Hand-over note: visit to the state agency for vocational training

The agency is tendering for teaching arms for its college workshops. It needs a hollow-shaft strain wave joint actuator for shoulder and elbow, 1,500 a year. The interfaces are published in the tender, so that joints from different bidders can be exchanged.

**Work**
- 40 N m rated, 82 N m peak, 180 degrees per second.
- Load of 10 kg, link included, centred 0.3 m from the axis and up to 0.15 m in front of the output face, in any attitude. The link has no bearing of its own.
- The output angle must be known at switch-on, without a homing move.

**Fit**
- Fixed side: 90 mm register and twelve M3 positions on an 84 mm circle. The link uses eight and has screw-head pockets at every third one.
- Output: 70 mm across, sixteen M3 on a 62 mm circle.
- Nothing may stand outside the 90 mm diameter. Length at most 110 mm over everything but the mating cables. Mass at most 2.2 kg.
- A 10 mm cable bundle passes through the middle and must not touch anything that turns at motor speed.

**Supply and stop**
- 48 V DC (43 to 52 V), 220 W continuous per joint. The supply takes back braking energy while the arm runs.
- Power (fused at 15 A), CAN bus and a 24 V run line loop through to the next joint.
- The stop button opens the supply contactor and the run line. The joint must then lose its drive and hold the load, with no software involved. Students stand close by.

**Surroundings and repair**
- Dry indoor workshops, 0 to 40 °C. IP30: a 2.5 mm wire must not get inside.
- College staff must be able to change the drive electronics with hand tools, leaving gear and bearings undisturbed.

**Design reasoning**

**What the load asks of the gear**

The load asks 10 x 9.81 x 0.3 = 29 N m, inside the rated 40, and leaves 53 N m of the peak for acceleration. It also tilts the output. In the worst oblique attitude the lever is 0.3 m sideways and 0.174 m forward of the bearing's rollers, so the moment is 98 N x 0.347 m = 34 N m. Two ball bearings would need length between them to resist that. One crossed roller bearing does it in a ring 17.5 mm long.

The tender's circles of 84 and 62 mm are those of a size 20 hat reducer, so I buy that as one unit with its output bearing and wave generator. A cup-shaped flexspline would give its torque off at a small bolt circle inside its 49 mm bore, and I would have to bring it back out to 62 mm. The hat's brim already lies on the 84 mm circle. I hold the brim and let the circular spline turn. With 200 and 202 teeth the ratio is 202 / 2 = 101.

The ratio and the motor settle each other. I take a frameless motor, 68 mm across with a 12 mm stack, rated 0.7 N m and 1.5 N m peak. At 75% gear efficiency, 40 N m needs 40 / (101 x 0.75) = 0.53 N m, and 82 N m needs 1.08. A ratio of 51 would need 1.05 N m continuously, which is too much. At 101 the motor turns 3,030 rpm. Its constant of 0.13 N m/A gives 0.13 x 317 / 3 x √6 = 34 V crest between lines, under the lowest supply of 43 V. A ratio of 161 would give 54 V and never reach full speed.

**A slow tube inside a fast shaft**

The bundle can't lie in the motor shaft itself. A tube fixed in the rear cover would protect it, but I fix the tube to the output flange instead. It then also carries the output angle to the rear, where two nested magnet rings, one for the motor and one for the output, share a single encoder board. The output ring's two tracks give an absolute angle over the whole turn. The tube is 14.98 mm outside and 12 mm inside, and has 0.51 mm all round in the shaft's 16 mm bore.

From the output rearward come gear, motor, brake, encoders and drive board. A drive board on the side would save length but break the 90 mm limit.

The shaft runs in a 20 x 32 x 7 bearing in the front housing's partition and in a thin 15 x 21 x 4 bearing between wave cam and tube, preloaded by a wave washer. At peak torque the wave generator pushes with about 2 x 82 / 0.0508 x 0.07 x tan 20° = 82 N. The larger bearing takes that both ways, because it is shut in between a 1 mm lip and the brake's body.

The reducer has to sit true to the shaft. The front housing centres the motor plate, the plate centres the brim, and ground spigots do the rest. The play in the six pilots from middle housing to flange adds up to 0.14 mm. The output ring's carrier caps the tube's rear end, and its nose runs in another thin bearing in the cover, so a tightly located cover could bend the tube. I give the cover's spigot 0.2 mm of play. It finds its centre on that bearing before its screws are tightened. The bearing sits tight on the nose, against a shoulder, and slides in the cover with 0.02 mm of play. Pressed into the cover, it would come off at every change of the drive board.

**Metal and machining**

Housings, motor plate and flange are 6061-T6, turned and anodised, and all but the plate are also milled. At 1,500 a year a casting would still need every seat turned. Steel is ruled out by mass: the front housing is about 87 cm³ and would gain 0.45 kg. Turning puts the stator's bore and the plate's pilot in one chucking. The stator is bonded into that bore, so the housing is also its heat path.

Shaft and tube are 42CrMo4, with induction-hardened, ground tracks for the lip seals. The shaft's seal runs at π x 0.032 x 3,030 / 60 = 5.1 m/s. The ring carriers are free-cutting steel, which serves as back iron for the magnets. The brake hub is stainless 303, so that it doesn't lead the coil's field to the encoders.

The link's sixteen M3 screws clamp flange and circular spline to the bearing's inner ring. At 3.6 kN each and a friction of 0.15 they carry 16 x 3,600 x 0.15 x 0.031 = 268 N m. On the fixed side the link's eight screws alone carry 8 x 3,600 x 0.15 x 0.042 = 181 N m. Both figures need class 12.9 screws, fully tightened. The four small screws in the flange only keep it on until the link is fitted.

**Stopping without software**

A brake on the output would have to hold 29 N m. On the motor shaft it needs 29 / 101 = 0.29 N m, so a bought spring-applied brake of 1 N m is ample, and it would even hold 82 N m (0.81 at the shaft). A 2 mm key carries its torque.

The run line drives one of two switches in series with the brake's coil, and it also enables the 12 V converter. When the line opens, the coil is switched off, and gate drivers and controller lose their supply, within an estimated 2 ms. The converter also shuts down under 37 V, which is more than the 34 V of a motor coasting from full speed, so a motor with its nominal constant can't keep its own drive alive. The margin is under a tenth, so the constant's tolerance is to be confirmed by the maker. A clamp diode and the brake take the energy that comes back after the contactor opens.

Two power plugs and two signal sockets stand in a window in the cover, wired in parallel for the chain. Each phase has two leads, because 8.3 A at the peak is then 4.2 A in a contact rated 4.5 A. The motor's leads pass both housings through a curved slot, the brake's pass only the middle housing, through a hole of their own, and all end in plugs at the drive board's rim. The six MOSFETs press a soft pad against a raised land in the cover.

**Putting it together, and getting back in**

The stator is bonded into the front housing, the bearing goes in from the rear, and the shaft with its rotor from the front. Motor plate, wave generator, reducer, and flange with tube follow. Then, from the rear, come the key, hub, brake and both magnet rings. The output ring's carrier stops on the end of the tube, which sets its 0.5 mm reading gap. The middle housing and the encoder board follow. Then the thin rear bearing is pressed onto the carrier's nose, because the encoder board's bore is no wider than the bearing. The drive board and the cover close the module. Two long dowels guide the drive board's header into its socket.

To change the drive board, one unplugs the cables and draws the bundle out of the bore, because cover and board are closed rings around it. Then one takes out four cover screws, pulls two plugs and takes out four board screws. Gear and bearings stay as they are: the cover slides off the thin rear bearing, and the drive board's 21.5 mm bore passes over its 21 mm. The cover must centre itself again. The encoder board can't be changed without pulling that bearing. Whether it counts as drive electronics is to be asked of the agency. If so, its bore must be wider than 21 mm.

**Against the tender**

- Torque: met by the motor and both bolted joints. The reducer's own ratings of 40 and 82 N m are the limit. The 40 is customarily given at 2,000 rpm of input, so the life at 3,030 has to be worked out.
- Speed: at 180 degrees per second the motor's 34 V leaves 9 V of the lowest supply for losses in winding and bridge. To be tested at 40 and at 82 N m.
- Load: 29 N m is met. For the 34 N m of tilt, the bearing's rating of about 187 N m is an estimate to be confirmed.
- Angle at switch-on: met, within one turn of the output.
- Interfaces and 90 mm diameter: met, except that tape makes the output 70.2 mm across from 4.3 mm behind its face. The tape must go, or its seat be 0.2 mm smaller. Four of the twelve fixed-side positions hold my own screws, under the link's pockets.
- Length: met, 95.8 mm from output face to the tips of the power plugs.
- Mass: about 2.0 kg by the sum of the pieces, to be weighed.
- Bundle: met, with a 12 mm bore that turns with the output.
- Power: the shaft takes 40 x 3.14 / 0.75 = 168 W, which leaves 52 W for losses. To be tested.
- Chain: the plugs are rated 15 A. The heating of the board's copper between them is to be tested.
- Stop: holding is met by the brake's rating. The switching sequence is to be tested. How far a moving arm travels before the brake has stopped it is still to be calculated.
- 0 to 40 °C at rated torque: to be tested.
- IP30: met by the gaps. The widest opening, between the cut corners of the power plugs and the window's edge, lets in a wire of about 1.7 mm.
- Board change: met for the drive board. Hand tools are enough, and gear and bearings stay undisturbed, the small rear one included.

The weak spots are my own trades. The window lets in dust and water. The brake's air gap is only 0.1 mm, so that its small coil can lift the springs. That leaves little for wear, and it is a brake for holding and emergencies. How many emergency stops it allows must be settled with its maker before release. The shaft has 0.8 mm of wall under the key. There is no braking resistor, so the joint depends on the supply to take its energy back. The life of the fast seals is also to be tested.

design.py (build123d, millimetres) builds the pieces and their assembly, and ends with product, the parts list, where each made piece names the folder of its shop programs. Its other words: bodies: what moves as one, the first standing still; joins: how the copies of a body hold; joints: a tree, each at 0 in the pose drawn; couples: gears, screws, belts and cables; cables: drawn only; order: each copy with the way it comes from, and how far; show: about six seconds of the product at work; stands: false if it is held, hung or bolted down; mounted: what a wall, door or bench holds; part_of: the larger machine; in_place: wound, tied or threaded where it sits; yearly: how many are made in a year; spec: the ratings, loads, sizes and flows of such a product; drives: what moves each axis; tools: tool points with their payload; unit: two parts of one bought reducer or screw. Part 1 of 2:

FILE: design.py
"""Hollow-shaft strain wave joint actuator: frame size 20, 101:1, 48 V, with holding brake and two encoders.

Each piece has its z along the module's axis, from the rear cover toward the output. A Z_ size is measured from the cover's rear face.
Turned outlines are lists of corners (diameter, z, chamfer), from the rear end to the front.
All screws, set screws and standoffs go in with medium threadlocker.
"""
from math import cos, dist, radians, sin, sqrt

from build123d import *


# ---------------------------------------------------------------- body
BODY_D = 90
COVER_L, MIDDLE_L, FRONT_L = 10.5, 17.5, 28.5
BRIM_T, RING_L = 3, 17.5
SPLINE_L, FLANGE_T, OUTPUT_D = 8.5, 4, 70
Z_MIDDLE = COVER_L
Z_FRONT = Z_MIDDLE + MIDDLE_L
Z_BRIM = Z_FRONT + FRONT_L
Z_RING = Z_BRIM + BRIM_T
Z_SPLINE = Z_RING + RING_L
Z_FLANGE = Z_SPLINE + SPLINE_L
Z_FACE = Z_FLANGE + FLANGE_T
CLOCK = 34  # the connector window stands so many degrees above level
SEAM, LEAD, RIM = 0.2, 0.3, 0.5  # chamfers: seams, lead-ins, outer rims
SLIP, BOND, PRESS = 0.03, 0.04, 0.05  # on the shaft's diameter
PILOT_PLAY, GROUND_PLAY = 0.02, 0.01  # the turned pilots that meet the reducer, and the ground ones inside it
PITCH = {2: 0.4, 2.5: 0.45, 3: 0.5}  # ISO metric coarse
CLEAR = {2: 2.4, 2.5: 2.9, 3: 3.4}  # ISO 273 medium
RUN_OUT = 3  # pitches of core hole under a blind thread
DOWEL_D, DOWEL_L, DOWEL_IN = 2.5, 6, 4  # ISO 2338
DOWEL_TIGHT, DOWEL_FREE = DOWEL_D - 0.02, DOWEL_D + 0.03  # reamed


def polar(r, angle):
    return r * cos(radians(angle)), r * sin(radians(angle))


def bolt_circle(d, count, first=0):
    return [polar(d / 2, first + k * 360 / count) for k in range(count)]


# ---------------------------------------------------------------- bearings, seals and rings: bore, outside, width
MAIN_BEARING = (20, 32, 7)  # 6804
THIN_BEARING = (15, 21, 4)  # 6702
THIN_SEAT_D = THIN_BEARING[1] - 0.01  # a light press
NOSE_D, REAR_SEAT_D = THIN_BEARING[0] + 0.01, THIN_BEARING[1] + 0.02  # the rear bearing sits tight on the output ring's carrier and slides in the cover
SHAFT_SEAL, SEAL_GRIP = (32, 42, 4), 0.2
TUBE_SEAL = (15, 23, 3)  # in the motor shaft, behind the cam: it shuts the way along the tube to brake and encoders
OUTPUT_SEAL, SEAL_DISH = (69, 77, 4.5), (72.5, 75, 0.3)
BEARING_CLIP = (19, 1.2, 28.4)  # DIN 471 20: groove, thickness, over the lugs when spread
ROTOR_CLIP = (23.9, 1.2, 34.2)  # DIN 471 25
CLIP_PLAY = 0.1
BRIM_ORING, PLATE_ORING, SPLINE_ORING, CORD, GROOVE_W, GROOVE_H = 76, 71, 54, 1, 1.5, 0.78
WASHER_H, WASHER_T, WASHER_D, WASHER_WAVES = 0.7, 0.2, (15.2, 17.6), 3

# ---------------------------------------------------------------- rear cover
BOSS_H, BOSS_TOP_D, BOSS_BASE_D, COVER_BORE, COVER_LIP = 3, 25.5, 31.5, 13, 1
COVER_FLOOR = 1.5
COVER_SPIGOT_D, COVER_SPIGOT_L = 87.6, 1.5
COVER_ROOM_D, COVER_TURNED_D, COVER_HUB_D, LOBE_R, LOBE_BLEND = 84, 75, 24, 3.25, 3
Z_REAR_SEAT = -1.6
Z_REAR_BEARING = Z_REAR_SEAT + 0.6  # it stops on the output ring's carrier, clear of the seat's floor
Z_LAND = Z_REAR_SEAT + THIN_BEARING[2]  # top of the hub and of the heat land
# The cover centres itself on the tube's bearing before its screws are tightened: its spigot has more play than the 0.14 of the six pilots between them.
COVER_PLAY = 0.2
LAND_SIZE, LAND_R = (38, 7), 2
COVER_SCREWS, COVER_SINK = bolt_circle(83.5, 4, 45), 2.2
COVER_SINK_D, COVER_SINK_EDGE = 4.3, 0.1  # the heads have more room than the shanks, so they seat wherever the cover centres itself
PORT_X = 31.75  # plugs, sockets and lamp stand on one line
WINDOW_AT, WINDOW_SIZE, WINDOW_R = (PORT_X, -4), (11, 20), 0.8
LAMP_AT, LAMP_D, LAMP_SINK = (PORT_X, -16.1), 2.5, 0.3
LAMP_L, LAMP_RIB = 2.8, 0.1  # the light pipe's crush ribs
COVER_OUTSIDE = [(BOSS_TOP_D, -BOSS_H), (BOSS_BASE_D, 0), (BODY_D, 0, RIM), (BODY_D, COVER_L, SEAM),
                 (COVER_SPIGOT_D - COVER_PLAY, COVER_L), (COVER_SPIGOT_D - COVER_PLAY, COVER_L + COVER_SPIGOT_L, LEAD)]
COVER_INSIDE = [(COVER_BORE, -BOSS_H, SEAM), (COVER_BORE, COVER_LIP - BOSS_H), (19, COVER_LIP - BOSS_H), (19, Z_REAR_SEAT), (REAR_SEAT_D, Z_REAR_SEAT),
                (REAR_SEAT_D, Z_LAND, LEAD), (COVER_TURNED_D, Z_LAND), (COVER_TURNED_D, COVER_L + COVER_SPIGOT_L)]

# ---------------------------------------------------------------- middle housing
MIDDLE_RECESS, MIDDLE_WALL_T, MIDDLE_OPENING, MIDDLE_BORE = 1.6, 4, 57, 70
Z_BASE = Z_MIDDLE + MIDDLE_RECESS  # the face that carries the boards
COVER_THREAD = 5.5
HOUSING_SCREWS, HOUSING_SINK_D, HOUSING_GRIP = bolt_circle(80, 4, 35), 6, 11
HOUSING_DOWEL, DOWEL_ROOM = [polar(40, 270)], 3
BOARD_CIRCLE = 66
STANDOFFS, STANDOFF_L, STANDOFF_AF, STANDOFF_STUD = bolt_circle(BOARD_CIRCLE, 4, 45), 5, 4, 5
PLUG_POST = (PORT_X, 0.2)  # between the power plugs' four pins, it backs the drive board against a push or a drop
# Two long dowels locate both boards, one way only, and take the drive board 1 before its header enters the socket.
BOARD_DOWELS, BOARD_DOWEL_L, BOARD_DOWEL_HOLE = [polar(BOARD_CIRCLE / 2, angle) for angle in (160, 300)], 14, 2.55
WAY_ANGLE, BRAKE_WAY_ANGLE = 90, 23  # the motor's leads pass both housings at the first, the brake's this one at the second
PLUG_WAY = (35.5, 10, 38)  # radius, width, arc
BRAKE_WAY, BRAKE_WAY_D = polar(37, BRAKE_WAY_ANGLE), 8
MIDDLE_OUTSIDE = [(BODY_D, 0, SEAM), (BODY_D, MIDDLE_L, SEAM)]
MIDDLE_INSIDE = [(COVER_SPIGOT_D, 0, LEAD), (COVER_SPIGOT_D, MIDDLE_RECESS), (MIDDLE_OPENING, MIDDLE_RECESS, LEAD),
                 (MIDDLE_OPENING, MIDDLE_RECESS + MIDDLE_WALL_T, LEAD), (MIDDLE_BORE, MIDDLE_RECESS + MIDDLE_WALL_T), (MIDDLE_BORE, MIDDLE_L, LEAD)]

# ---------------------------------------------------------------- motor
STATOR_D, STATOR_BORE, STACK_L, SLOTS, TOOTH_W, YOKE_T, SHOE_T, SLOT_GAP = 68, 46, 12, 18, 3.6, 2.5, 1, 1.6
END_TURN, WINDING_D = 3.2, 64
AIR_GAP, POLES, MAGNET_T, ROTOR_BORE, ROTOR_RIM_D, ROTOR_RECESS = 0.5, 20, 2, 25, 37, 3.5
ROTOR_D = STATOR_BORE - 2 * AIR_GAP
Z_STACK = 37.5

# ---------------------------------------------------------------- brake
BRAKE_D, BRAKE_BORE, BRAKE_BODY_L, ARMATURE_T, DISC_T, DISC_D, DISC_GAP, END_PLATE_T, END_PLATE_BORE = 60, 30, 7, 2, 1.7, 47, 0.05, 1.2, 39
COIL_D, COIL_L = (36, 47), 5.5
BRAKE_SCREWS, BRAKE_POSTS, BRAKE_SPRINGS, BRAKE_GRIP = bolt_circle(53, 3, 30), bolt_circle(53, 3, 90), bolt_circle(53.5, 6), 6
POST_D, SPRING_D, SPRING_L = 4, 3, 5
Z_BRAKE_SEAT = 29
Z_BRAKE_BODY = Z_BRAKE_SEAT - BRAKE_BODY_L
Z_DISC = Z_BRAKE_BODY - ARMATURE_T - DISC_GAP - DISC_T
Z_END_PLATE = Z_DISC - DISC_GAP - END_PLATE_T

# ---------------------------------------------------------------- front housing
NOTCH_ANGLES, NOTCH_W, NOTCH_L, NOTCH_FROM, NOTCH_R = (45, 135, 225, 315), 6.3, 3.5, 39, 2.75
RING_CIRCLE = 84  # the size 20 hat reducer's fixed flange: 12 x M3 on 84
RING_HOLES, RING_SCREWS, BRIM_SCREWS = bolt_circle(RING_CIRCLE, 12), bolt_circle(RING_CIRCLE, 4, 30), bolt_circle(RING_CIRCLE, 4, NOTCH_ANGLES[0])
RING_THREAD, HOUSING_THREAD = 8, 6.5
FRONT_SPIGOT_L, FRONT_WALL_T, LIP_D, LIP_T, BEARING_BOSS_D, STEP_D = 2, 4, 29.5, 1, 38, 65
Z_MAIN_BEARING = Z_BRAKE_SEAT  # shut in between the lip and the brake's body, it takes the wave generator's 82 N either way
PILOT_D, PLATE_SINK = 76, 2.5
LEAD_WAY, LEAD_WAY_END = (34.5, 12, 36), 11  # radius, width, arc
BRAKE_SEAT = Z_BRAKE_SEAT - Z_FRONT
BEARING_SEAT = BRAKE_SEAT + MAIN_BEARING[2]
BOSS_END = BEARING_SEAT + LIP_T
FRONT_OUTSIDE = [(MIDDLE_BORE - SLIP, -FRONT_SPIGOT_L, LEAD), (MIDDLE_BORE - SLIP, 0), (BODY_D, 0, SEAM), (BODY_D, FRONT_L, SEAM)]
FRONT_INSIDE = [(BRAKE_D, -FRONT_SPIGOT_L, LEAD), (BRAKE_D, BRAKE_SEAT), (MAIN_BEARING[1], BRAKE_SEAT, LEAD), (MAIN_BEARING[1], BEARING_SEAT),
                (LIP_D, BEARING_SEAT), (LIP_D, BOSS_END, SEAM), (STEP_D, BOSS_END), (STEP_D, Z_STACK - Z_FRONT), (STATOR_D, Z_STACK - Z_FRONT),
                (STATOR_D, FRONT_L - PLATE_SINK, LEAD), (PILOT_D, FRONT_L - PLATE_SINK), (PILOT_D, FRONT_L, LEAD)]

# ---------------------------------------------------------------- motor plate: shut in under the brim, it centres the reducer and keeps its grease in
Z_PLATE = Z_BRIM - PLATE_SINK
BRIM_BORE, PLATE_T, PLATE_HUB_D, PLATE_HUB_L, PLATE_BORE, PLATE_PLAY = 70, 3.5, 46, 5.5, 34, 0.05
PLATE_RIM = PLATE_SINK - 0.03  # just under the housing's face, so that the brim seats on the housing
PLATE_GROOVE = PLATE_SINK - GROOVE_H
SKIRT_GAP = 0.5  # room for a stack that is one lamination long
SKIRT_L = Z_PLATE - Z_STACK - STACK_L - SKIRT_GAP  # a backstop for the bonded stator
SEAL_SEAT = PLATE_HUB_L - SHAFT_SEAL[2]
PLATE_OUTSIDE = [(STATOR_D - 0.2, -SKIRT_L, LEAD), (STATOR_D - 0.2, 0), (PILOT_D - PLATE_PLAY, 0, LEAD), (PILOT_D - PLATE_PLAY, PLATE_RIM, SEAM),
                 (BRIM_BORE - PILOT_PLAY, PLATE_RIM), (BRIM_BORE - PILOT_PLAY, PLATE_T, LEAD), (PLATE_HUB_D, PLATE_T), (PLATE_HUB_D, PLATE_HUB_L, LEAD)]
PLATE_INSIDE = [(STEP_D, -SKIRT_L), (STEP_D, 0), (PLATE_BORE, 0, LEAD), (PLATE_BORE, SEAL_SEAT), (SHAFT_SEAL[1], SEAL_SEAT), (SHAFT_SEAL[1], PLATE_HUB_L, RIM)]

# ---------------------------------------------------------------- reducer: one bought unit, with its output bearing and its matched wave generator
FLEX_TEETH, SPLINE_TEETH = 200, 202
RATIO = SPLINE_TEETH / (SPLINE_TEETH - FLEX_TEETH)
FLEX_BORE, FLEX_WALL, DIAPHRAGM_AT, DIAPHRAGM_T, TEETH_L, TOOTH_H = 49, 0.3, 1.6, 0.4, 6.5, 0.35
FLEX_ROOT_R = FLEX_BORE / 2 + FLEX_WALL
SPLINE_TIP_R = FLEX_ROOT_R + TOOTH_H + 0.05
BRIM_PILOT_D, BRIM_PILOT_L = 73, 1.5  # the brim's spigot centres the bearing's outer ring
SPLINE_PILOT_D, SPLINE_PILOT_L = 53, 1.5  # the inner ring centres the circular spline
FLANGE_PILOT_D = 51.5  # the circular spline centres the flange
ROLLER_CIRCLE, ROLLER_D, ROLLERS, RACE_AT, RACE_GAP, INNER_RING_FROM = 70, 5, 40, 6.5, 1, 1
OUTPUT_CIRCLE = 62  # the size 20 hat reducer's output: 16 x M3 on 62
# The link's 16 screws clamp flange and circular spline to the inner ring and carry the torque; the two sets of four only keep the module together.
OUTPUT_HOLES, FLANGE_SCREWS, SPLINE_SCREWS = bolt_circle(OUTPUT_CIRCLE, 16, 11.25), bolt_circle(OUTPUT_CIRCLE, 4), bolt_circle(OUTPUT_CIRCLE, 4, 45)
OUTPUT_THREAD, SPLINE_GRIP, SPLINE_SINK_D, MOUNT_HOLE_D = 6, 5.5, 4.8, 3.5
TAPE_T, SPLINE_TAPE_W = 0.1, 6
WAVE_BORE, WAVE_GRIP, WAVE_W, WAVE_RACE_T, WAVE_BALL_D, WAVE_BALLS = 35.56, 0.02, 7, 1.5, 4, 22  # the size 20 flexible bearing, 35.56 x 49.06
WAVE_SECTION = 6.4

# ---------------------------------------------------------------- the reducer's wave cam: a ground four-arc oval with a bolt circle
Z_CAM = 74
CAM_OFFSET = 0.85  # centres of the four arcs from the axis: the lobes lift by one module, 0.25
CAM_R = (WAVE_BORE + WAVE_GRIP) / 2 - CAM_OFFSET / sqrt(2)  # radius at the lobes: the oval's girth is that of the bearing's bore
CAM_L, CAM_COLLAR_D, CAM_COLLAR_L, CAM_SPIGOT_L, CAM_BORE, CAM_SEAT = 9, 38, 2, 1.5, 19, 0.8
CAM_CIRCLE, CAM_GRIP, CAM_SINK_D, CAM_THREAD = 27.5, 6.5, 4.2, 5
CAM_SCREWS = bolt_circle(CAM_CIRCLE, 6, 30)
# The spigot alone centres the cam, and one dowel in a radial slot clocks it. A second slot opposite keeps it balanced, and lets it go on either way.
CAM_SLOTS, CAM_SLOT_L = bolt_circle(CAM_CIRCLE, 2), 3
CAM_DOWEL = CAM_SLOTS[:1]
SHAFT_BORE, SHAFT_ROOM_D, SHAFT_FRONT_BORE = 16, 21, TUBE_SEAL[1]
CAM_OUTSIDE = [(SHAFT_FRONT_BORE - PILOT_PLAY, -CAM_SPIGOT_L, LEAD), (SHAFT_FRONT_BORE - PILOT_PLAY, 0), (CAM_COLLAR_D, 0, SEAM), (CAM_COLLAR_D, CAM_L)]
CAM_INSIDE = [(CAM_BORE, -CAM_SPIGOT_L, SEAM), (CAM_BORE, CAM_SEAT), (THIN_SEAT_D, CAM_SEAT), (THIN_SEAT_D, CAM_L, LEAD)]
Z_CAM_BEARING = Z_CAM + CAM_SEAT

# ---------------------------------------------------------------- motor shaft
Z_SHAFT = 19
SHAFT_L = Z_CAM - Z_SHAFT
JOURNAL_FROM = Z_MAIN_BEARING - Z_SHAFT
JOURNAL_TO = JOURNAL_FROM + MAIN_BEARING[2]
JOURNAL_D = MAIN_BEARING[0] + 0.01  # k5
ROTOR_FROM, ROTOR_TO = Z_STACK + ROTOR_RECESS - Z_SHAFT, Z_STACK + STACK_L - Z_SHAFT
SHAFT_GROOVES = [(BEARING_CLIP[0], JOURNAL_FROM, BEARING_CLIP[1] + CLIP_PLAY), (ROTOR_CLIP[0], ROTOR_FROM, ROTOR_CLIP[1] + CLIP_PLAY),
                 (19.6, JOURNAL_TO, 0.8)]  # diameter, front flank, width: two circlips, and the grinding wheel's relief
SHAFT_OUTSIDE = [(MAIN_BEARING[0] - SLIP, 0, LEAD), (MAIN_BEARING[0] - SLIP, JOURNAL_FROM - 1), (JOURNAL_D, JOURNAL_FROM - 0.3), (JOURNAL_D, JOURNAL_TO),
                 (23, JOURNAL_TO), (23, JOURNAL_TO + 1), (ROTOR_BORE - BOND, JOURNAL_TO + 1, LEAD), (ROTOR_BORE - BOND, ROTOR_TO, RIM),
                 (SHAFT_SEAL[0], ROTOR_TO, SEAM), (SHAFT_SEAL[0], SHAFT_L, RIM)]
Z_TUBE_SEAL = Z_CAM - CAM_SPIGOT_L - 0.5 - TUBE_SEAL[2]
SHAFT_INSIDE = [(SHAFT_BORE, 0, SEAM), (SHAFT_BORE, ROTOR_FROM + 2), (SHAFT_ROOM_D, ROTOR_FROM + 2, 1), (SHAFT_ROOM_D, Z_TUBE_SEAL - Z_SHAFT),
                (SHAFT_FRONT_BORE, Z_TUBE_SEAL - Z_SHAFT), (SHAFT_FRONT_BORE, SHAFT_L, LEAD)]
FLAT_DEPTH, FLAT_W = 0.5, 3  # under each set screw
KEY_W, KEY_L, KEY_AT = 2, 6, 4.5  # DIN 6885 A 2 x 2 x 6: it carries the brake's torque, and the set screw only keeps the hub on
KEY_FLOOR, KEY_ROOF = MAIN_BEARING[0] / 2 - 1.2, MAIN_BEARING[0] / 2 + 1  # from the axis

# ---------------------------------------------------------------- brake hub
HUB_L, HUB_D, HUB_AF, HUB_SQUARE_L, HUB_SET_AT, HUB_SET_ANGLE, HUB_THREAD = 10, 29, 25, 3.5, 6.2, 90, 5
Z_HUB = Z_MAIN_BEARING - BEARING_CLIP[1] - HUB_L
CARRIER_SCREWS = bolt_circle(24.5, 4, 45)
HUB_OUTSIDE = [(HUB_D, 0, LEAD), (HUB_D, HUB_L, LEAD)]
HUB_INSIDE = [(MAIN_BEARING[0], 0, LEAD), (MAIN_BEARING[0], HUB_L, LEAD)]

# ---------------------------------------------------------------- encoders: two nested magnet rings under one board
MOTOR_TRACK, OUTPUT_TRACK = (42, 55), (21, 33)  # master tracks: 128 poles of 1.28 on 52.1, and 64 poles of 1.5 on 30.6
TRACK_T, TRACK_PILOT, READ_GAP, CHIP_SIZE = 1, 0.8, 0.5, (5, 5, 0.9)
Z_TRACK = Z_BASE + CHIP_SIZE[2] + READ_GAP
Z_CARRIER = Z_TRACK + TRACK_T  # both carriers have their origin in the face that the ring lies on
WEB_FROM, WEB_TO, WEB_BORE, SINK_D = 1.5, Z_HUB - Z_CARRIER, 17, 4.5
MOTOR_CARRIER_OUTSIDE = [(MOTOR_TRACK[0] - BOND, -TRACK_PILOT, SEAM), (MOTOR_TRACK[0] - BOND, 0), (MOTOR_TRACK[1], 0), (MOTOR_TRACK[1], 2, SEAM), (38, 2),
                         (38, WEB_TO, SEAM), (MAIN_BEARING[0] - SLIP, WEB_TO), (MAIN_BEARING[0] - SLIP, WEB_TO + 1, LEAD)]
MOTOR_CARRIER_INSIDE = [(36, -TRACK_PILOT), (36, WEB_FROM), (WEB_BORE, WEB_FROM), (WEB_BORE, WEB_TO + 1)]
# The output ring's carrier caps the tube: its inner shoulder stops on the tube's end and so sets the read gap, and its nose carries the rear bearing.
BORE_D, TUBE_D, Z_TUBE = 12, THIN_BEARING[0] - 0.02, 5
SLEEVE_D, SLEEVE_SET_AT, OUTPUT_CARRIER_T = 20, -6, 1  # the hexagon key goes in between the boards
NOSE_END, SLEEVE_STOP = Z_REAR_SEAT - Z_CARRIER, Z_TUBE - Z_CARRIER
SLEEVE_END = Z_REAR_BEARING + THIN_BEARING[2] - Z_CARRIER  # the rear bearing's shoulder
OUTPUT_CARRIER_OUTSIDE = [(NOSE_D, NOSE_END, RIM), (NOSE_D, SLEEVE_END), (17, SLEEVE_END), (17, SLEEVE_END + 1), (SLEEVE_D, SLEEVE_END + 1, LEAD),
                          (SLEEVE_D, -TRACK_PILOT), (OUTPUT_TRACK[0] - BOND, -TRACK_PILOT, SEAM), (OUTPUT_TRACK[0] - BOND, 0), (OUTPUT_TRACK[1], 0),
                          (OUTPUT_TRACK[1], OUTPUT_CARRIER_T, SEAM)]
OUTPUT_CARRIER_INSIDE = [(BORE_D, NOSE_END, LEAD), (BORE_D, SLEEVE_STOP, SEAM), (THIN_BEARING[0], SLEEVE_STOP), (THIN_BEARING[0], OUTPUT_CARRIER_T, LEAD)]
READ_HEADS = bolt_circle(sum(MOTOR_TRACK) / 2, 2, 90) + bolt_circle(sum(OUTPUT_TRACK) / 2, 2)  # two opposed chips on each ring
READ_HEAD_TURNS = (90, 270, 0, 180)

# ---------------------------------------------------------------- output flange and tube
TUBE_PRESS_D, TUBE_PRESS_L = 14.5, 7.5
Z_FLANGE_HUB = Z_CAM_BEARING + THIN_BEARING[2] + WASHER_H
FLANGE_HUB = Z_FLANGE_HUB - Z_FLANGE
FLANGE_SPIGOT_L, FLANGE_HUB_D, FLANGE_GRIP, FLANGE_POCKET_W, MOUTH_R = 1.6, 20, 1.7, 5.6, 2
FLANGE_OUTSIDE = [(FLANGE_HUB_D, FLANGE_HUB, LEAD), (FLANGE_HUB_D, -FLANGE_SPIGOT_L), (FLANGE_PILOT_D - PILOT_PLAY, -FLANGE_SPIGOT_L, LEAD),
                  (FLANGE_PILOT_D - PILOT_PLAY, 0), (OUTPUT_D, 0, SEAM), (OUTPUT_D, FLANGE_T, RIM)]
FLANGE_INSIDE = [(TUBE_PRESS_D, FLANGE_HUB, LEAD), (TUBE_PRESS_D, FLANGE_HUB + TUBE_PRESS_L), (BORE_D, FLANGE_HUB + TUBE_PRESS_L), (BORE_D, FLANGE_T)]
TUBE_SHOULDER = Z_FLANGE_HUB - Z_TUBE
TUBE_L = TUBE_SHOULDER + TUBE_PRESS_L
TUBE_OUTSIDE = [(TUBE_D, 0, RIM), (TUBE_D, TUBE_SHOULDER), (TUBE_PRESS_D + PRESS, TUBE_SHOULDER), (TUBE_PRESS_D + PRESS, TUBE_L, LEAD)]
TUBE_INSIDE = [(BORE_D, 0, LEAD), (BORE_D, TUBE_L, LEAD)]

# ---------------------------------------------------------------- boards and connectors
DRIVE_D, DRIVE_T, DRIVE_FLAT, DRIVE_NOTCH_R, BOARD_BORE, BOARD_HOLE_D = 82, 1.6, 36.4, 4.25, 21.5, 2.7
SENSOR_D, SENSOR_T, SENSOR_FLAT, SENSOR_BORE = 74, 1, 29.5, 21
Z_SENSOR = Z_BASE - SENSOR_T
Z_DRIVE = Z_SENSOR - STANDOFF_L  # the drive board's underside; its top faces the cover
Z_DRIVE_TOP = Z_DRIVE - DRIVE_T  # 3 under the cover's floor: parts over 2.1 high stand on the underside
XT30_SIZE, XT30_PITCH, XT30_DEPTH, PLUG_WALL, TAIL_D = (10.2, 5.2, 10.8), 5, 7, 0.65, 1.8  # Amass XT30UPB-M
POWER_PLUGS = [(PORT_X, PLUG_POST[1] + side * 2.75) for side in (-1, 1)]
POWER_PINS = [(x + side * XT30_PITCH / 2, y) for x, y in POWER_PLUGS for side in (-1, 1)]
GH_SIZE, GH_PITCH = (4.25, 8.25, 4.2), 1.25  # JST BM04B-GHS-TBT
BUS_SOCKETS = [(PORT_X + side * 2.85, -9.55) for side in (-1, 1)]  # the middles of their bodies
# Molex Pico-Lock 2.0 for motor and brake: on the drive board's top, facing its rim, so that they are plugged in the open once the board is screwed down.
PICO_PITCH, PICO_L, PICO_H, PICO_ENDS, PICO_SIDE, PICO_SKIN, PICO_DEPTH, PICO_GRIP = 2, 7.6, 2, 5.95, 1.8, 0.25, 5.5, 2
MOTOR_WAYS, BRAKE_WAYS, PORT_R = 8, 2, 35.7  # PORT_R: their mouths, from the axis
STACK_AT, STACK_PITCH, STACK_SOCKET_H = (-26, -12), 1.27, 3.4  # 2 x 5 header between the boards
FET_Y, BRIDGE_PITCH, FET_OFFSET, FET_SIZE = 21, 12.6, 3.1, (5, 6, 1)
FETS = [(k * BRIDGE_PITCH + side * FET_OFFSET, FET_Y) for k in (-1, 0, 1) for side in (-1, 1)]
PAD_SIZE = (37, 6, 1.5)  # squeezed to 1.1
PLUG_GRIP = 0.02  # the friction lock of a plug in its socket

UP = (Align.CENTER, Align.CENTER, Align.MIN)
DOWN = (Align.CENTER, Align.CENTER, Align.MAX)


# ================================================================ helpers
def half_section(outside, inside):
    """The corners of a turned section with their chamfers cut: the outside and the inside as (diameter, z), each from rear to front."""
    ring = [*outside, *inside[::-1]]
    cut = []
    for k, (d, z, *chamfer) in enumerate(ring):
        neighbours = [(p[0], p[1]) for p in (ring[k - 1], ring[(k + 1) % len(ring)])]
        shares = [chamfer[0] / dist((d / 2, z), (e / 2, w)) for e, w in neighbours] if chamfer else []
        cut.append([(d + (e - d) * s, z + (w - z) * s) for (e, w), s in zip(neighbours, shares)] or [(d, z)])
    return sum(cut[:len(outside)], []), sum(cut[len(outside):], [])[::-1]


def section(outside, inside):
    """The sketch that a turned piece is revolved from."""
    outer, inner = half_section(outside, inside)
    return Plane.XZ * Face(Wire.make_polygon([(d / 2, z) for d, z in outer + inner[::-1]]))


def band(bore, d, z0, z1, chamfer=0):
    """The section of a plain ring."""
    edge = (chamfer,) if chamfer else ()
    return section([(d, z0, *edge), (d, z1, *edge)], [(bore, z0), (bore, z1)])


def oring_groove(bore, z0):
    return band(bore + CORD - GROOVE_W, bore + CORD + GROOVE_W, z0, z0 + GROOVE_H)


def from_front(points, z=0):
    return [Pos(x, y, z) for x, y in points]


def from_rear(points, z=0):
    return [Pos(x, y, z) * Rot(180, 0, 0) for x, y in points]


def mirrored(points):
    """The same places as seen from the rear."""
    return [(x, -y) for x, y in points]


def bore_at(places, d, depth):
    with Locations(*places):
        Cylinder(d / 2, depth, align=DOWN, mode=Mode.SUBTRACT)


def tap_at(places, d, depth, through=False):
    bore_at(places, d, depth)
    if not through:
        bore_at(places, d - PITCH[d], depth + RUN_OUT * PITCH[d])


def threads(points, d, z0, z1):
    return [{"male": False, "d": d, "pitch": PITCH[d], "from": [x, y, z0], "to": [x, y, z1]} for x, y in points]


def kidney(r, width, arc):
    with BuildSketch() as slot:
        SlotArc(Edge.make_circle(r, start_angle=WAY_ANGLE - arc / 2, end_angle=WAY_ANGLE + arc / 2), width)
    return slot.sketch


def rim_pockets(points, width):
    """Pockets for screw heads, open to the rim."""
    with BuildSketch() as pockets:
        for x, y in points:
            SlotCenterPoint(center=(1.1 * x, 1.1 * y), point=(x, y), height=width)
    return pockets.sketch


def flat_at(d, z, angle=0):
    """A set screw's flat across a shaft; its flanks slope, so that a seal's lip rides over them."""
    r, half = d / 2 - FLAT_DEPTH, FLAT_W / 2
    outline = Face(Wire.make_polygon([(r, z - half), (r + 1, z - half - 1), (r + 1, z + half + 1), (r, z + half)]))
    extrude(Rot(0, 0, angle) * (Plane.XZ * outline), d / 2, both=True, mode=Mode.SUBTRACT)


def oval(grow=0):
    """The cam's outline, grown by a wall."""
    lobe, flank = CAM_R + grow, CAM_R + grow + CAM_OFFSET * sqrt(2)
    arcs = [Pos(polar(offset, angle)) * Edge.make_circle(r, start_angle=angle - 45, end_angle=angle + 45)
            for angle, offset, r in ((0, CAM_OFFSET, lobe), (90, -CAM_OFFSET, flank), (180, CAM_OFFSET, lobe), (270, -CAM_OFFSET, flank))]
    return Face(Wire(arcs))


def toothed(teeth, root_r, tip_r):
    step = 360 / teeth
    form = ((root_r, -0.36), (tip_r, -0.14), (tip_r, 0.14), (root_r, 0.36))
    return Face(Wire.make_polygon([polar(r, (k + share) * step) for k in range(teeth) for r, share in form]))


def cover_room():
    with BuildSketch() as room:
        Circle(COVER_ROOM_D / 2)
        with Locations(*COVER_SCREWS):
            Circle(LOBE_R, mode=Mode.SUBTRACT)
        fillet([v for v in room.vertices() if abs(v.Y) > 1 and dist((v.X, v.Y), (0, 0)) > COVER_ROOM_D / 2 - 0.01], LOBE_BLEND)
    return room.sketch


def cover_islands():
    """The bearing hub, and the land that takes the MOSFETs' heat."""
    with BuildSketch() as islands:
        Circle(COVER_HUB_D / 2)
        with Locations((0, FET_Y)):
            RectangleRounded(*LAND_SIZE, LAND_R)
    return islands.sketch


def window():
    with BuildSketch() as opening:
        with Locations(WINDOW_AT):
            RectangleRounded(*WINDOW_SIZE, WINDOW_R)
    return opening.sketch


def notches():
    with BuildSketch() as cuts:
        for angle in NOTCH_ANGLES:
            with Locations(polar(NOTCH_FROM + NOTCH_W, angle)):
                RectangleRounded(2 * NOTCH_W, NOTCH_W, NOTCH_R, rotation=angle)
    return cuts.sketch


def drive_outline():
    """As seen from the rear."""
    with BuildSketch() as outline:
        Circle(DRIVE_D / 2)
        with Locations(*mirrored([*COVER_SCREWS, polar(DRIVE_D / 2, BRAKE_WAY_ANGLE)])):
            Circle(DRIVE_NOTCH_R, mode=Mode.SUBTRACT)
        with Locations((0, -DRIVE_FLAT)):
            Rectangle(DRIVE_D, DRIVE_D, align=(Align.CENTER, Align.MAX), mode=Mode.SUBTRACT)
        Circle(BOARD_BORE / 2, mode=Mode.SUBTRACT)
    return outline.sketch


def sensor_outline():
    with BuildSketch() as outline:
        Circle(SENSOR_D / 2)
        with Locations((0, SENSOR_FLAT)):
            Rectangle(SENSOR_D, SENSOR_D, align=(Align.CENTER, Align.MIN), mode=Mode.SUBTRACT)
        Circle(SENSOR_BORE / 2, mode=Mode.SUBTRACT)
    return outline.sketch


def keyed(length, width, wall=0):
    """The outline of an Amass plug: square at one end, cut off at the other."""
    with BuildSketch() as outline:
        Rectangle(length - 2 * wall, width - 2 * wall)
        chamfer(outline.vertices().group_by(Axis.X)[-1], 1.5 - 0.6 * wall)
        fillet(outline.vertices(), 0.9 - wall)
    return outline.sketch


# ================================================================ made pieces
def make_rear_cover():
    with BuildPart() as cover:
        revolve(section(COVER_OUTSIDE, COVER_INSIDE), Axis.Z)
        extrude(Pos(Z=Z_LAND) * cover_room(), COVER_L, dir=(0, 0, 1), mode=Mode.SUBTRACT)
        extrude(Pos(Z=COVER_FLOOR) * (cover_room() - cover_islands()), Z_LAND - COVER_FLOOR, dir=(0, 0, 1), mode=Mode.SUBTRACT)
        extrude(window(), COVER_FLOOR, mode=Mode.SUBTRACT)
        bore_at(from_rear([LAMP_AT]), LAMP_D, COVER_FLOOR)
        rear_face = cover.faces().filter_by(Plane.XY).filter_by_position(Axis.Z, -0.01, 0.01)[0]
        chamfer([e for w in rear_face.inner_wires() if w.bounding_box().size.X < 2 * WINDOW_SIZE[0] for e in w.edges()], SEAM)
        bore_at(from_rear(COVER_SCREWS), CLEAR[2], COVER_L + COVER_SPIGOT_L)
        with Locations(*from_rear(COVER_SCREWS)):
            CounterSinkHole(COVER_SINK_D / 2, COVER_SINK_D / 2 + COVER_SINK_EDGE, COVER_SINK, counter_sink_angle=90)
    return cover.part


def make_middle_housing():
    with BuildPart() as housing:
        revolve(section(MIDDLE_OUTSIDE, MIDDLE_INSIDE), Axis.Z)
        extrude(kidney(*PLUG_WAY), MIDDLE_L, mode=Mode.SUBTRACT)
        bore_at(from_rear([BRAKE_WAY]), BRAKE_WAY_D, MIDDLE_L)
        bore_at(from_rear(HOUSING_SCREWS), CLEAR[3], MIDDLE_L)
        bore_at(from_rear(HOUSING_SCREWS), HOUSING_SINK_D, MIDDLE_L - HOUSING_GRIP)
        tap_at(from_rear(COVER_SCREWS, MIDDLE_RECESS), 2, COVER_THREAD)
        tap_at(from_rear(STANDOFFS, MIDDLE_RECESS), 2.5, MIDDLE_WALL_T, through=True)
        tap_at(from_rear([PLUG_POST], MIDDLE_RECESS), 2, MIDDLE_WALL_T, through=True)
        bore_at(from_rear(BOARD_DOWELS, MIDDLE_RECESS), DOWEL_TIGHT, MIDDLE_WALL_T)
        bore_at(from_front(HOUSING_DOWEL, MIDDLE_L), DOWEL_FREE, DOWEL_ROOM)
    return housing.part


def make_front_housing():
    with BuildPart() as housing:
        revolve(section(FRONT_OUTSIDE, FRONT_INSIDE), Axis.Z)
        revolve(band(BEARING_BOSS_D, STEP_D, BRAKE_SEAT + FRONT_WALL_T, BOSS_END), Axis.Z, mode=Mode.SUBTRACT)  # room for the end turns
        extrude(Pos(Z=-FRONT_SPIGOT_L) * kidney(*LEAD_WAY), FRONT_SPIGOT_L + LEAD_WAY_END, mode=Mode.SUBTRACT)
        extrude(Pos(Z=FRONT_L) * notches(), -NOTCH_L, mode=Mode.SUBTRACT)  # they clear the heads of the reducer's own screws
        tap_at(from_front(RING_HOLES, FRONT_L), 3, RING_THREAD)
        tap_at(from_rear(HOUSING_SCREWS), 3, HOUSING_THREAD)
        tap_at(from_rear(BRAKE_SCREWS, BRAKE_SEAT), 2.5, FRONT_WALL_T, through=True)
        bore_at(from_rear(HOUSING_DOWEL), DOWEL_TIGHT, DOWEL_IN + 1)
    return housing.part


def make_motor_plate():
    with BuildPart() as plate:
        revolve(section(PLATE_OUTSIDE, PLATE_INSIDE), Axis.Z)
        revolve(oring_groove(PLATE_ORING, PLATE_GROOVE), Axis.Z, mode=Mode.SUBTRACT)
    return plate.part


def make_motor_shaft():
    with BuildPart() as shaft:
        revolve(section(SHAFT_OUTSIDE, SHAFT_INSIDE), Axis.Z)
        for d, flank, width in SHAFT_GROOVES:
            revolve(band(d, SHAFT_SEAL[0], flank - width, flank), Axis.Z, mode=Mode.SUBTRACT)
        with BuildSketch(Plane.YZ.offset(KEY_FLOOR)):
            with Locations((0, KEY_AT)):
                SlotOverall(KEY_L, KEY_W, rotation=90)
        extrude(amount=KEY_W, mode=Mode.SUBTRACT)
        flat_at(MAIN_BEARING[0], Z_HUB + HUB_SET_AT - Z_SHAFT, HUB_SET_ANGLE)
        tap_at(from_front(CAM_SCREWS, SHAFT_L), 2, CAM_THREAD)
        bore_at(from_front(CAM_DOWEL, SHAFT_L), DOWEL_TIGHT, DOWEL_IN + 1)
    return shaft.part


def make_brake_hub():
    with BuildPart() as hub:
        revolve(section(HUB_OUTSIDE, HUB_INSIDE), Axis.Z)
        with BuildSketch():
            Circle(HUB_D)
            Rectangle(HUB_AF, HUB_AF, mode=Mode.SUBTRACT)
        extrude(amount=HUB_SQUARE_L, mode=Mode.SUBTRACT)
        Box(KEY_ROOF, KEY_W, HUB_L, align=(Align.MIN, Align.CENTER, Align.MIN), mode=Mode.SUBTRACT)
        tap_at(from_rear(CARRIER_SCREWS), 2, HUB_THREAD)
        tap_at([Rot(0, 0, HUB_SET_ANGLE) * Pos(HUB_D / 2, 0, HUB_SET_AT) * Rot(0, 90, 0)], 3, HUB_D / 2, through=True)
    return hub.part


def make_motor_ring_carrier():
    with BuildPart() as carrier:
        revolve(section(MOTOR_CARRIER_OUTSIDE, MOTOR_CARRIER_INSIDE), Axis.Z)
        with Locations(*from_rear(CARRIER_SCREWS, WEB_FROM)):
            CounterSinkHole(CLEAR[2] / 2, SINK_D / 2, WEB_TO, counter_sink_angle=90)
    return carrier.part


def make_output_ring_carrier():
    with BuildPart() as carrier:
        revolve(section(OUTPUT_CARRIER_OUTSIDE, OUTPUT_CARRIER_INSIDE), Axis.Z)
        tap_at([Pos(SLEEVE_D / 2, 0, SLEEVE_SET_AT) * Rot(0, 90, 0)], 2.5, SLEEVE_D / 2, through=True)
    return carrier.part


def make_output_flange():
    with BuildPart() as flange:
        revolve(section(FLANGE_OUTSIDE, FLANGE_INSIDE), Axis.Z)
        fillet(flange.faces().sort_by(Axis.Z)[-1].inner_wires()[0].edges(), MOUTH_R)
        with Locations(*from_front(OUTPUT_HOLES, FLANGE_T)):
            CounterSinkHole(CLEAR[3] / 2, CLEAR[3] / 2 + SEAM, FLANGE_T, counter_sink_angle=90)
        extrude(Pos(Z=FLANGE_GRIP) * rim_pockets(FLANGE_SCREWS, FLANGE_POCKET_W), FLANGE_T, mode=Mode.SUBTRACT)
        bore_at(from_front(FLANGE_SCREWS, FLANGE_GRIP), CLEAR[2.5], FLANGE_GRIP)
    return flange.part


def make_output_tube():
    with BuildPart() as tube:
        revolve(section(TUBE_OUTSIDE, TUBE_INSIDE), Axis.Z)
        flat_at(THIN_BEARING[0], Z_CARRIER + SLEEVE_SET_AT - Z_TUBE)
    return tube.part


def make_drive_board():
    with BuildPart() as board:
        extrude(drive_outline(), DRIVE_T)
        bore_at(from_front(mirrored(STANDOFFS), DRIVE_T), BOARD_HOLE_D, DRIVE_T)
        bore_at(from_front(mirrored(BOARD_DOWELS), DRIVE_T), BOARD_DOWEL_HOLE, DRIVE_T)
        bore_at(from_front(mirrored(POWER_PINS), DRIVE_T), TAIL_D, DRIVE_T)
    return board.part


def make_encoder_board():
    with BuildPart() as board:
        extrude(sensor_outline(), SENSOR_T)
        bore_at(from_front(STANDOFFS, SENSOR_T), BOARD_HOLE_D, SENSOR_T)
        bore_at(from_front(BOARD_DOWELS, SENSOR_T), BOARD_DOWEL_HOLE, SENSOR_T)
        bore_at(from_front([PLUG_POST], SENSOR_T), CLEAR[2], SENSOR_T)
    return board.part


# ================================================================ bought: the reducer
def raceway(play=0.06):
    """The square room in which the crossed rollers run."""
    r, half = ROLLER_CIRCLE / 2, ROLLER_D / sqrt(2) + play
    return Plane.XZ * Face(Wire.make_polygon([(r - half, RACE_AT), (r, RACE_AT - half), (r + half, RACE_AT), (r, RACE_AT + half)]))


def make_bearing_outer_ring():
    with BuildPart() as ring:
        bore, recess, seat = ROLLER_CIRCLE + RACE_GAP, BRIM_PILOT_L + 0.2, RING_L - OUTPUT_SEAL[2]
        revolve(section([(BODY_D, 0, SEAM), (BODY_D, RING_L, RIM)], [(BRIM_PILOT_D, 0, LEAD), (BRIM_PILOT_D, recess), (bore, recess), (bore, seat),
                                                                     (OUTPUT_SEAL[1], seat), (OUTPUT_SEAL[1], RING_L, LEAD)]), Axis.Z)
        revolve(raceway(), Axis.Z, mode=Mode.SUBTRACT)
        revolve(oring_groove(BRIM_ORING, 0), Axis.Z, mode=Mode.SUBTRACT)
        bore_at(from_front(RING_HOLES, RING_L), MOUNT_HOLE_D, RING_L)
        tap_at(from_rear(BRIM_SCREWS), 3, OUTPUT_THREAD)
    return ring.part


def make_bearing_inner_ring():
    with BuildPart() as ring:
        d = ROLLER_CIRCLE - RACE_GAP
        revolve(section([(d, INNER_RING_FROM, LEAD), (d, RING_L, LEAD)], [(SPLINE_PILOT_D, INNER_RING_FROM), (SPLINE_PILOT_D, RING_L, SEAM)]), Axis.Z)
        revolve(raceway(), Axis.Z, mode=Mode.SUBTRACT)
        tap_at(from_front(OUTPUT_HOLES, RING_L), 3, OUTPUT_THREAD)
        tap_at(from_front(SPLINE_SCREWS, RING_L), 2.5, OUTPUT_THREAD)
    return ring.part


def make_crossed_rollers():
    with BuildPart() as rollers:
        revolve(band(ROLLER_CIRCLE - 0.5, ROLLER_CIRCLE + 0.5, RACE_AT - 1.5, RACE_AT + 1.5), Axis.Z)
        with Locations(*[Rot(0, 0, k * 360 / ROLLERS) * Pos(ROLLER_CIRCLE / 2, 0, RACE_AT) * Rot(0, 45 if k % 2 else -45, 0) for k in range(ROLLERS)]):
            Cylinder(ROLLER_D / 2, ROLLER_D - 0.2)
    return rollers.part

def make_flexspline():
    end, front = Z_SPLINE + TEETH_L - Z_BRIM, DIAPHRAGM_AT + DIAPHRAGM_T
    d, spigot = BODY_D - 2 * TAPE_T, BRIM_PILOT_D - GROUND_PLAY
    with BuildPart() as flex:
        with BuildSketch(Plane.XZ) as hat:
            Polygon((BRIM_BORE / 2, 0), (d / 2, 0), (d / 2, BRIM_T), (BRIM_BORE / 2, BRIM_T), (BRIM_BORE / 2, front), (FLEX_ROOT_R - 0.01, front),
                    (FLEX_ROOT_R - 0.01, end), (FLEX_BORE / 2, end), (FLEX_BORE / 2, DIAPHRAGM_AT), (BRIM_BORE / 2, DIAPHRAGM_AT), align=None)
            fillet([v for v in hat.vertices() if v.X < FLEX_ROOT_R and v.Y < BRIM_T], 1.2)
        revolve(axis=Axis.Z)
        revolve(section([(spigot, BRIM_T), (spigot, BRIM_T + BRIM_PILOT_L, LEAD)], [(BRIM_BORE, BRIM_T), (BRIM_BORE, BRIM_T + BRIM_PILOT_L)]), Axis.Z)
        with BuildSketch(Plane.XY.offset(end)):
            add(toothed(FLEX_TEETH, FLEX_ROOT_R, FLEX_ROOT_R + TOOTH_H))
            Circle(FLEX_BORE / 2, mode=Mode.SUBTRACT)
        extrude(amount=-TEETH_L)
        bore_at(from_front(RING_HOLES + BRIM_SCREWS, BRIM_T), MOUNT_HOLE_D, BRIM_T)
    return flex.part


def make_circular_spline():
    relief, spigot = 2 * (SPLINE_TIP_R + TOOTH_H) + 0.2, SPLINE_PILOT_D - GROUND_PLAY
    with BuildPart() as spline:
        revolve(section([(spigot, -SPLINE_PILOT_L, LEAD), (spigot, 0), (OUTPUT_D, 0, LEAD), (OUTPUT_D, SPLINE_L, LEAD)],
                        [(relief, -SPLINE_PILOT_L), (relief, 0), (FLEX_BORE, 0), (FLEX_BORE, TEETH_L), (FLANGE_PILOT_D, TEETH_L), (FLANGE_PILOT_D, SPLINE_L, LEAD)]), Axis.Z)
        for z in (0, SPLINE_L - GROOVE_H):
            revolve(oring_groove(SPLINE_ORING, z), Axis.Z, mode=Mode.SUBTRACT)
        bore_at(from_front(OUTPUT_HOLES, SPLINE_L), MOUNT_HOLE_D, SPLINE_L)
        tap_at(from_front(FLANGE_SCREWS, SPLINE_L), 2.5, OUTPUT_THREAD)
        bore_at(from_front(SPLINE_SCREWS, SPLINE_L), CLEAR[2.5], SPLINE_L)
        bore_at(from_front(SPLINE_SCREWS, SPLINE_L), SPLINE_SINK_D, SPLINE_L - SPLINE_GRIP)
        extrude(toothed(SPLINE_TEETH, SPLINE_TIP_R, SPLINE_TIP_R + TOOTH_H), TEETH_L, mode=Mode.SUBTRACT)
    return spline.part


def make_wave_cam():
    with BuildPart() as cam:
        revolve(section(CAM_OUTSIDE, CAM_INSIDE), Axis.Z)
        with BuildSketch(Plane.XY.offset(CAM_COLLAR_L)):
            Circle(CAM_COLLAR_D)
            add(oval(), mode=Mode.SUBTRACT)
        extrude(amount=CAM_L, mode=Mode.SUBTRACT)
        chamfer(cam.faces().sort_by(Axis.Z)[-1].outer_wire().edges(), LEAD)
        bore_at(from_front(CAM_SCREWS, CAM_L), CLEAR[2], CAM_L)
        bore_at(from_front(CAM_SCREWS, CAM_L), CAM_SINK_D, CAM_L - CAM_GRIP)
        with BuildSketch():
            with Locations(*CAM_SLOTS):
                SlotOverall(CAM_SLOT_L, DOWEL_FREE)
        extrude(amount=DOWEL_ROOM, mode=Mode.SUBTRACT)
    return cam.part


def make_flexible_bearing():
    with BuildPart() as bearing:
        for inner, outer in ((-WAVE_GRIP / 2, WAVE_RACE_T), (WAVE_SECTION - WAVE_RACE_T, WAVE_SECTION)):
            extrude(oval(outer) - oval(inner), WAVE_W)
        extrude(Pos(Z=1) * (oval(WAVE_SECTION / 2 + 0.6) - oval(WAVE_SECTION / 2 - 0.6)), 1.5)  # cage
        track = oval(WAVE_SECTION / 2).outer_wire()
        with Locations(*[track @ ((k + 0.5) / WAVE_BALLS) + Vector(0, 0, WAVE_W / 2) for k in range(WAVE_BALLS)]):
            Sphere(WAVE_BALL_D / 2)
    return bearing.part


def make_brim_tape():
    with BuildPart() as tape:
        revolve(band(BODY_D - 2 * TAPE_T, BODY_D, 0, BRIM_T), Axis.Z)
    return tape.part


def make_spline_tape():
    with BuildPart() as tape:
        revolve(band(OUTPUT_D, OUTPUT_D + 2 * TAPE_T, 0, SPLINE_TAPE_W), Axis.Z)
    return tape.part


# ================================================================ bought: motor and brake
def make_stator():
    with BuildPart() as core:
        with BuildSketch():
            Circle(STATOR_BORE / 2 + SHOE_T)
            with PolarLocations(STATOR_BORE / 2, SLOTS, start_angle=180 / SLOTS):
                Rectangle(4 * SHOE_T, SLOT_GAP, mode=Mode.SUBTRACT)
            with PolarLocations(STATOR_BORE / 2, SLOTS):
                Rectangle((STATOR_D - STATOR_BORE - YOKE_T) / 2, TOOTH_W, align=(Align.MIN, Align.CENTER))
            Circle(STATOR_BORE / 2, mode=Mode.SUBTRACT)
        extrude(amount=STACK_L)
        revolve(band(STATOR_D - 2 * YOKE_T, STATOR_D - BOND, 0, STACK_L, LEAD), Axis.Z)
    return core.part


def make_stator_winding():
    inner, outer = STATOR_BORE / 2 + SHOE_T + 0.2, STATOR_D / 2 - YOKE_T - 0.6
    with BuildPart() as coil:
        for x, width in ((inner, 8.2), (outer, 10.4)):
            with BuildSketch(Plane.YZ.offset(x)):
                with Locations((0, STACK_L / 2)):
                    RectangleRounded(width, STACK_L + 2 * END_TURN, 3)
        loft()
        Box(2 * STATOR_D, TOOTH_W, STACK_L, align=UP, mode=Mode.SUBTRACT)
    with BuildPart() as winding:
        revolve(band(2 * inner + 6, WINDING_D, -END_TURN - 0.3, -END_TURN + 0.5), Axis.Z)  # the ring that links the coils
        with PolarLocations(0, SLOTS):
            add(coil.part)
    return winding.part


def make_rotor():
    with BuildPart() as yoke:
        d = ROTOR_D - 2 * MAGNET_T
        revolve(section([(d, 0), (d, STACK_L)], [(ROTOR_RIM_D, 0), (ROTOR_RIM_D, ROTOR_RECESS), (ROTOR_BORE, ROTOR_RECESS), (ROTOR_BORE, STACK_L, 0.7)]), Axis.Z)
    return yoke.part


def make_rotor_magnets():
    with BuildPart() as magnets:
        with BuildSketch():
            Circle(ROTOR_D / 2)
            with PolarLocations(ROTOR_D / 2, POLES):
                Rectangle(2 * MAGNET_T - 0.4, 1, mode=Mode.SUBTRACT)
            Circle(ROTOR_D / 2 - MAGNET_T, mode=Mode.SUBTRACT)
        extrude(amount=STACK_L)
    return magnets.part


def make_brake_body():
    with BuildPart() as body:
        revolve(band(BRAKE_BORE, BRAKE_D - BOND, 0, BRAKE_BODY_L, LEAD), Axis.Z)
        revolve(band(*COIL_D, 0, COIL_L), Axis.Z, mode=Mode.SUBTRACT)
        bore_at(from_rear(BRAKE_SPRINGS), SPRING_D + 0.2, SPRING_L)
        bore_at(from_rear(BRAKE_SCREWS), CLEAR[2.5], BRAKE_BODY_L)
        bore_at(from_rear(BRAKE_SCREWS), 4.8, BRAKE_BODY_L - BRAKE_GRIP)
    return body.part


def make_brake_coil():
    with BuildPart() as coil:
        revolve(band(*COIL_D, 0.3, COIL_L), Axis.Z)
    return coil.part


def make_brake_spring():
    with BuildPart() as spring:
        revolve(band(SPRING_D - 1, SPRING_D, 0, SPRING_L), Axis.Z)
    return spring.part


def make_brake_armature():
    with BuildPart() as armature:
        revolve(band(BRAKE_BORE, BRAKE_D - 0.5, 0, ARMATURE_T), Axis.Z)
        extrude(rim_pockets(BRAKE_SCREWS, 5.5), ARMATURE_T, mode=Mode.SUBTRACT)
        extrude(rim_pockets(BRAKE_POSTS, POST_D + 0.1), ARMATURE_T, mode=Mode.SUBTRACT)
    return armature.part


def make_brake_end_plate():
    with BuildPart() as plate:
        revolve(band(END_PLATE_BORE, BRAKE_D - 0.5, 0, END_PLATE_T), Axis.Z)
        extrude(rim_pockets(BRAKE_SCREWS, 5.5), END_PLATE_T, mode=Mode.SUBTRACT)
        with Locations(*BRAKE_POSTS):
            Cylinder(POST_D / 2, Z_BRAKE_BODY - Z_END_PLATE, align=UP)
    return plate.part


def make_brake_disc():
    with BuildPart() as disc:
        with BuildSketch():
            Circle(DISC_D / 2)
            RectangleRounded(HUB_AF + 0.1, HUB_AF + 0.1, 4, mode=Mode.SUBTRACT)
        extrude(amount=DISC_T)
    return disc.part


# ================================================================ bought: bearings, seals, rings
def ball_track(bore, d, width):
    """Radius of the ball circle, and of a ball."""
    return (bore + d) / 4, 0.14 * (d - bore)


def make_inner_race(bore, d, width):
    track, ball = ball_track(bore, d, width)
    with BuildPart() as race:
        revolve(section([(2 * track - 1.4 * ball, 0), (2 * track - 1.4 * ball, width)], [(bore, 0, SEAM), (bore, width, SEAM)]), Axis.Z)
        with Locations((0, 0, width / 2)):
            Torus(track, ball + 0.03, mode=Mode.SUBTRACT)
    return race.part


def make_outer_race(bore, d, width):
    """The outer ring with its balls and both seals."""
    track, ball = ball_track(bore, d, width)
    land, lip = 2 * track + 1.4 * ball, 2 * track - 1.4 * ball + 0.2
    with BuildPart() as race:
        revolve(band(land, d, 0, width, LEAD), Axis.Z)
        for z in (0.2, width - 0.6):
            revolve(band(lip, land, z, z + 0.4), Axis.Z)
        with Locations(*from_front(bolt_circle(2 * track, int(1.8 * track / ball)), width / 2)):
            Sphere(ball)
    return race.part


def make_lip_seal(bore, d, width):
    """Its open side looks toward +z."""
    with BuildPart() as seal:
        revolve(section([(d, 0, LEAD), (d, width), (d - 2, width), (d - 2, 1), (bore + 3.5, 1), (bore + 1.4, width - 0.4)],
                        [(bore + 1.6, 0), (bore - 0.9, width - 1.2), (bore - 0.2, width - 0.4)]), Axis.Z)
    return seal.part


def make_output_seal():
    with BuildPart() as seal:
        add(make_lip_seal(*OUTPUT_SEAL))
        revolve(band(*SEAL_DISH[:2], 0, SEAL_DISH[2]), Axis.Z, mode=Mode.SUBTRACT)
    return seal.part


def make_oring(bore):
    with BuildPart() as oring:
        Torus((bore + CORD) / 2, CORD / 2)
    return oring.part


def make_circlip(groove, thickness, over_lugs):
    lug = (over_lugs - groove) / 4
    with BuildPart() as clip:
        with BuildSketch():
            with Locations((-0.5, 0)):
                Circle(groove / 2 + 2.1)
            with Locations(*[polar(groove / 2 + lug - 0.1, a) for a in (-14, 14)]):
                Circle(lug)
                Circle(1, mode=Mode.SUBTRACT)
            Circle(groove / 2, mode=Mode.SUBTRACT)
            Rectangle(over_lugs, 2, align=(Align.MIN, Align.CENTER), mode=Mode.SUBTRACT)
        extrude(amount=thickness)
    return clip.part


def make_wave_washer():
    rise, points = (WASHER_H - WASHER_T) / 2, 12 * WASHER_WAVES
    rims = [Edge.make_spline([(*polar(d / 2, 360 * k / points), rise * (1 + cos(radians(360 * WASHER_WAVES * k / points)))) for k in range(points)], periodic=True)
            for d in WASHER_D]
    with BuildPart() as washer:
        add(Solid.extrude(Face.make_surface_from_curves(*rims), (0, 0, WASHER_T)))
    return washer.part


def make_magnet_ring(bore, d):
    with BuildPart() as ring:
        revolve(band(bore, d, 0, TRACK_T), Axis.Z)
    return ring.part


# ================================================================ bought: on the boards
def make_power_plug():
    with BuildPart() as plug:
        extrude(keyed(*XT30_SIZE[:2]), XT30_SIZE[2])
        extrude(Pos(Z=XT30_SIZE[2]) * keyed(*XT30_SIZE[:2], PLUG_WALL), -XT30_DEPTH, mode=Mode.SUBTRACT)
        bore_at(from_front(bolt_circle(XT30_PITCH, 2), XT30_SIZE[2]), 2, XT30_SIZE[2])
        with Locations((0, 0, XT30_SIZE[2] - XT30_DEPTH)):
            Box(2.2, 1.4, 2, align=DOWN, mode=Mode.SUBTRACT)  # the core between the pins
        with Locations((-XT30_SIZE[0] / 2, 0)):
            with GridLocations(0, 2, 1, 2):
                Box(0.4, 0.6, XT30_SIZE[2], align=UP, mode=Mode.SUBTRACT)  # grip flutes
    return plug.part


def make_power_pin():
    with BuildPart() as pin:
        Cylinder(1, XT30_SIZE[2] - 0.8, align=UP)
        fillet(pin.edges().sort_by(Axis.Z)[-1], 0.7)
        with Locations(*[Pos(Z=XT30_SIZE[2]) * Rot(0, 0, a) for a in (0, 90)]):
            Box(3, 0.2, 4.5, align=DOWN, mode=Mode.SUBTRACT)  # slit into four springs
        Cylinder(TAIL_D / 2 - 0.05, DRIVE_T + 1, align=DOWN)
    return pin.part


def make_bus_socket():
    depth, length, height = GH_SIZE
    with BuildPart() as socket:
        with BuildSketch():
            RectangleRounded(depth, length - 1.4, 0.3)
            with Locations((depth / 2, 0)):
                Rectangle(depth / 2 + 0.4, length, align=(Align.MAX, Align.CENTER))  # ears for the solder tabs
        extrude(amount=height)
        with BuildSketch(Plane.XY.offset(height)):
            with Locations((-0.95, 0)):
                Rectangle(1.2, length - 2.5)
            with Locations((-0.6, -2.475), (-0.6, 2.475)):
                Rectangle(1.5, 0.8)  # keys
            with Locations((1, 0)):
                Rectangle(1.5, 3.4)  # latch pocket
            with Locations((1.1, -3.3), (1.1, 3.3)):
                Rectangle(1.2, 0.4)  # slots of the solder tabs
        extrude(amount=1 - height, mode=Mode.SUBTRACT)
        with Locations((-1.2, 0, 1)):
            with GridLocations(0, GH_PITCH, 1, 4):
                Box(0.7, 0.25, height - 1.8, align=UP)
    return socket.part


def pico_width(ways):
    return (ways - 1) * PICO_PITCH + PICO_ENDS


def pico_nose(ways, grow=0):
    """The section of a plug, keyed by two cut corners."""
    with BuildSketch(Plane.YZ) as nose:
        with Locations((0, PICO_H / 2)):
            Rectangle(pico_width(ways) - 2 * (PICO_SIDE - grow), PICO_H - 2 * (PICO_SKIN - grow))
        chamfer(nose.vertices().group_by(Axis.Y)[0], 0.4)
    return nose.sketch
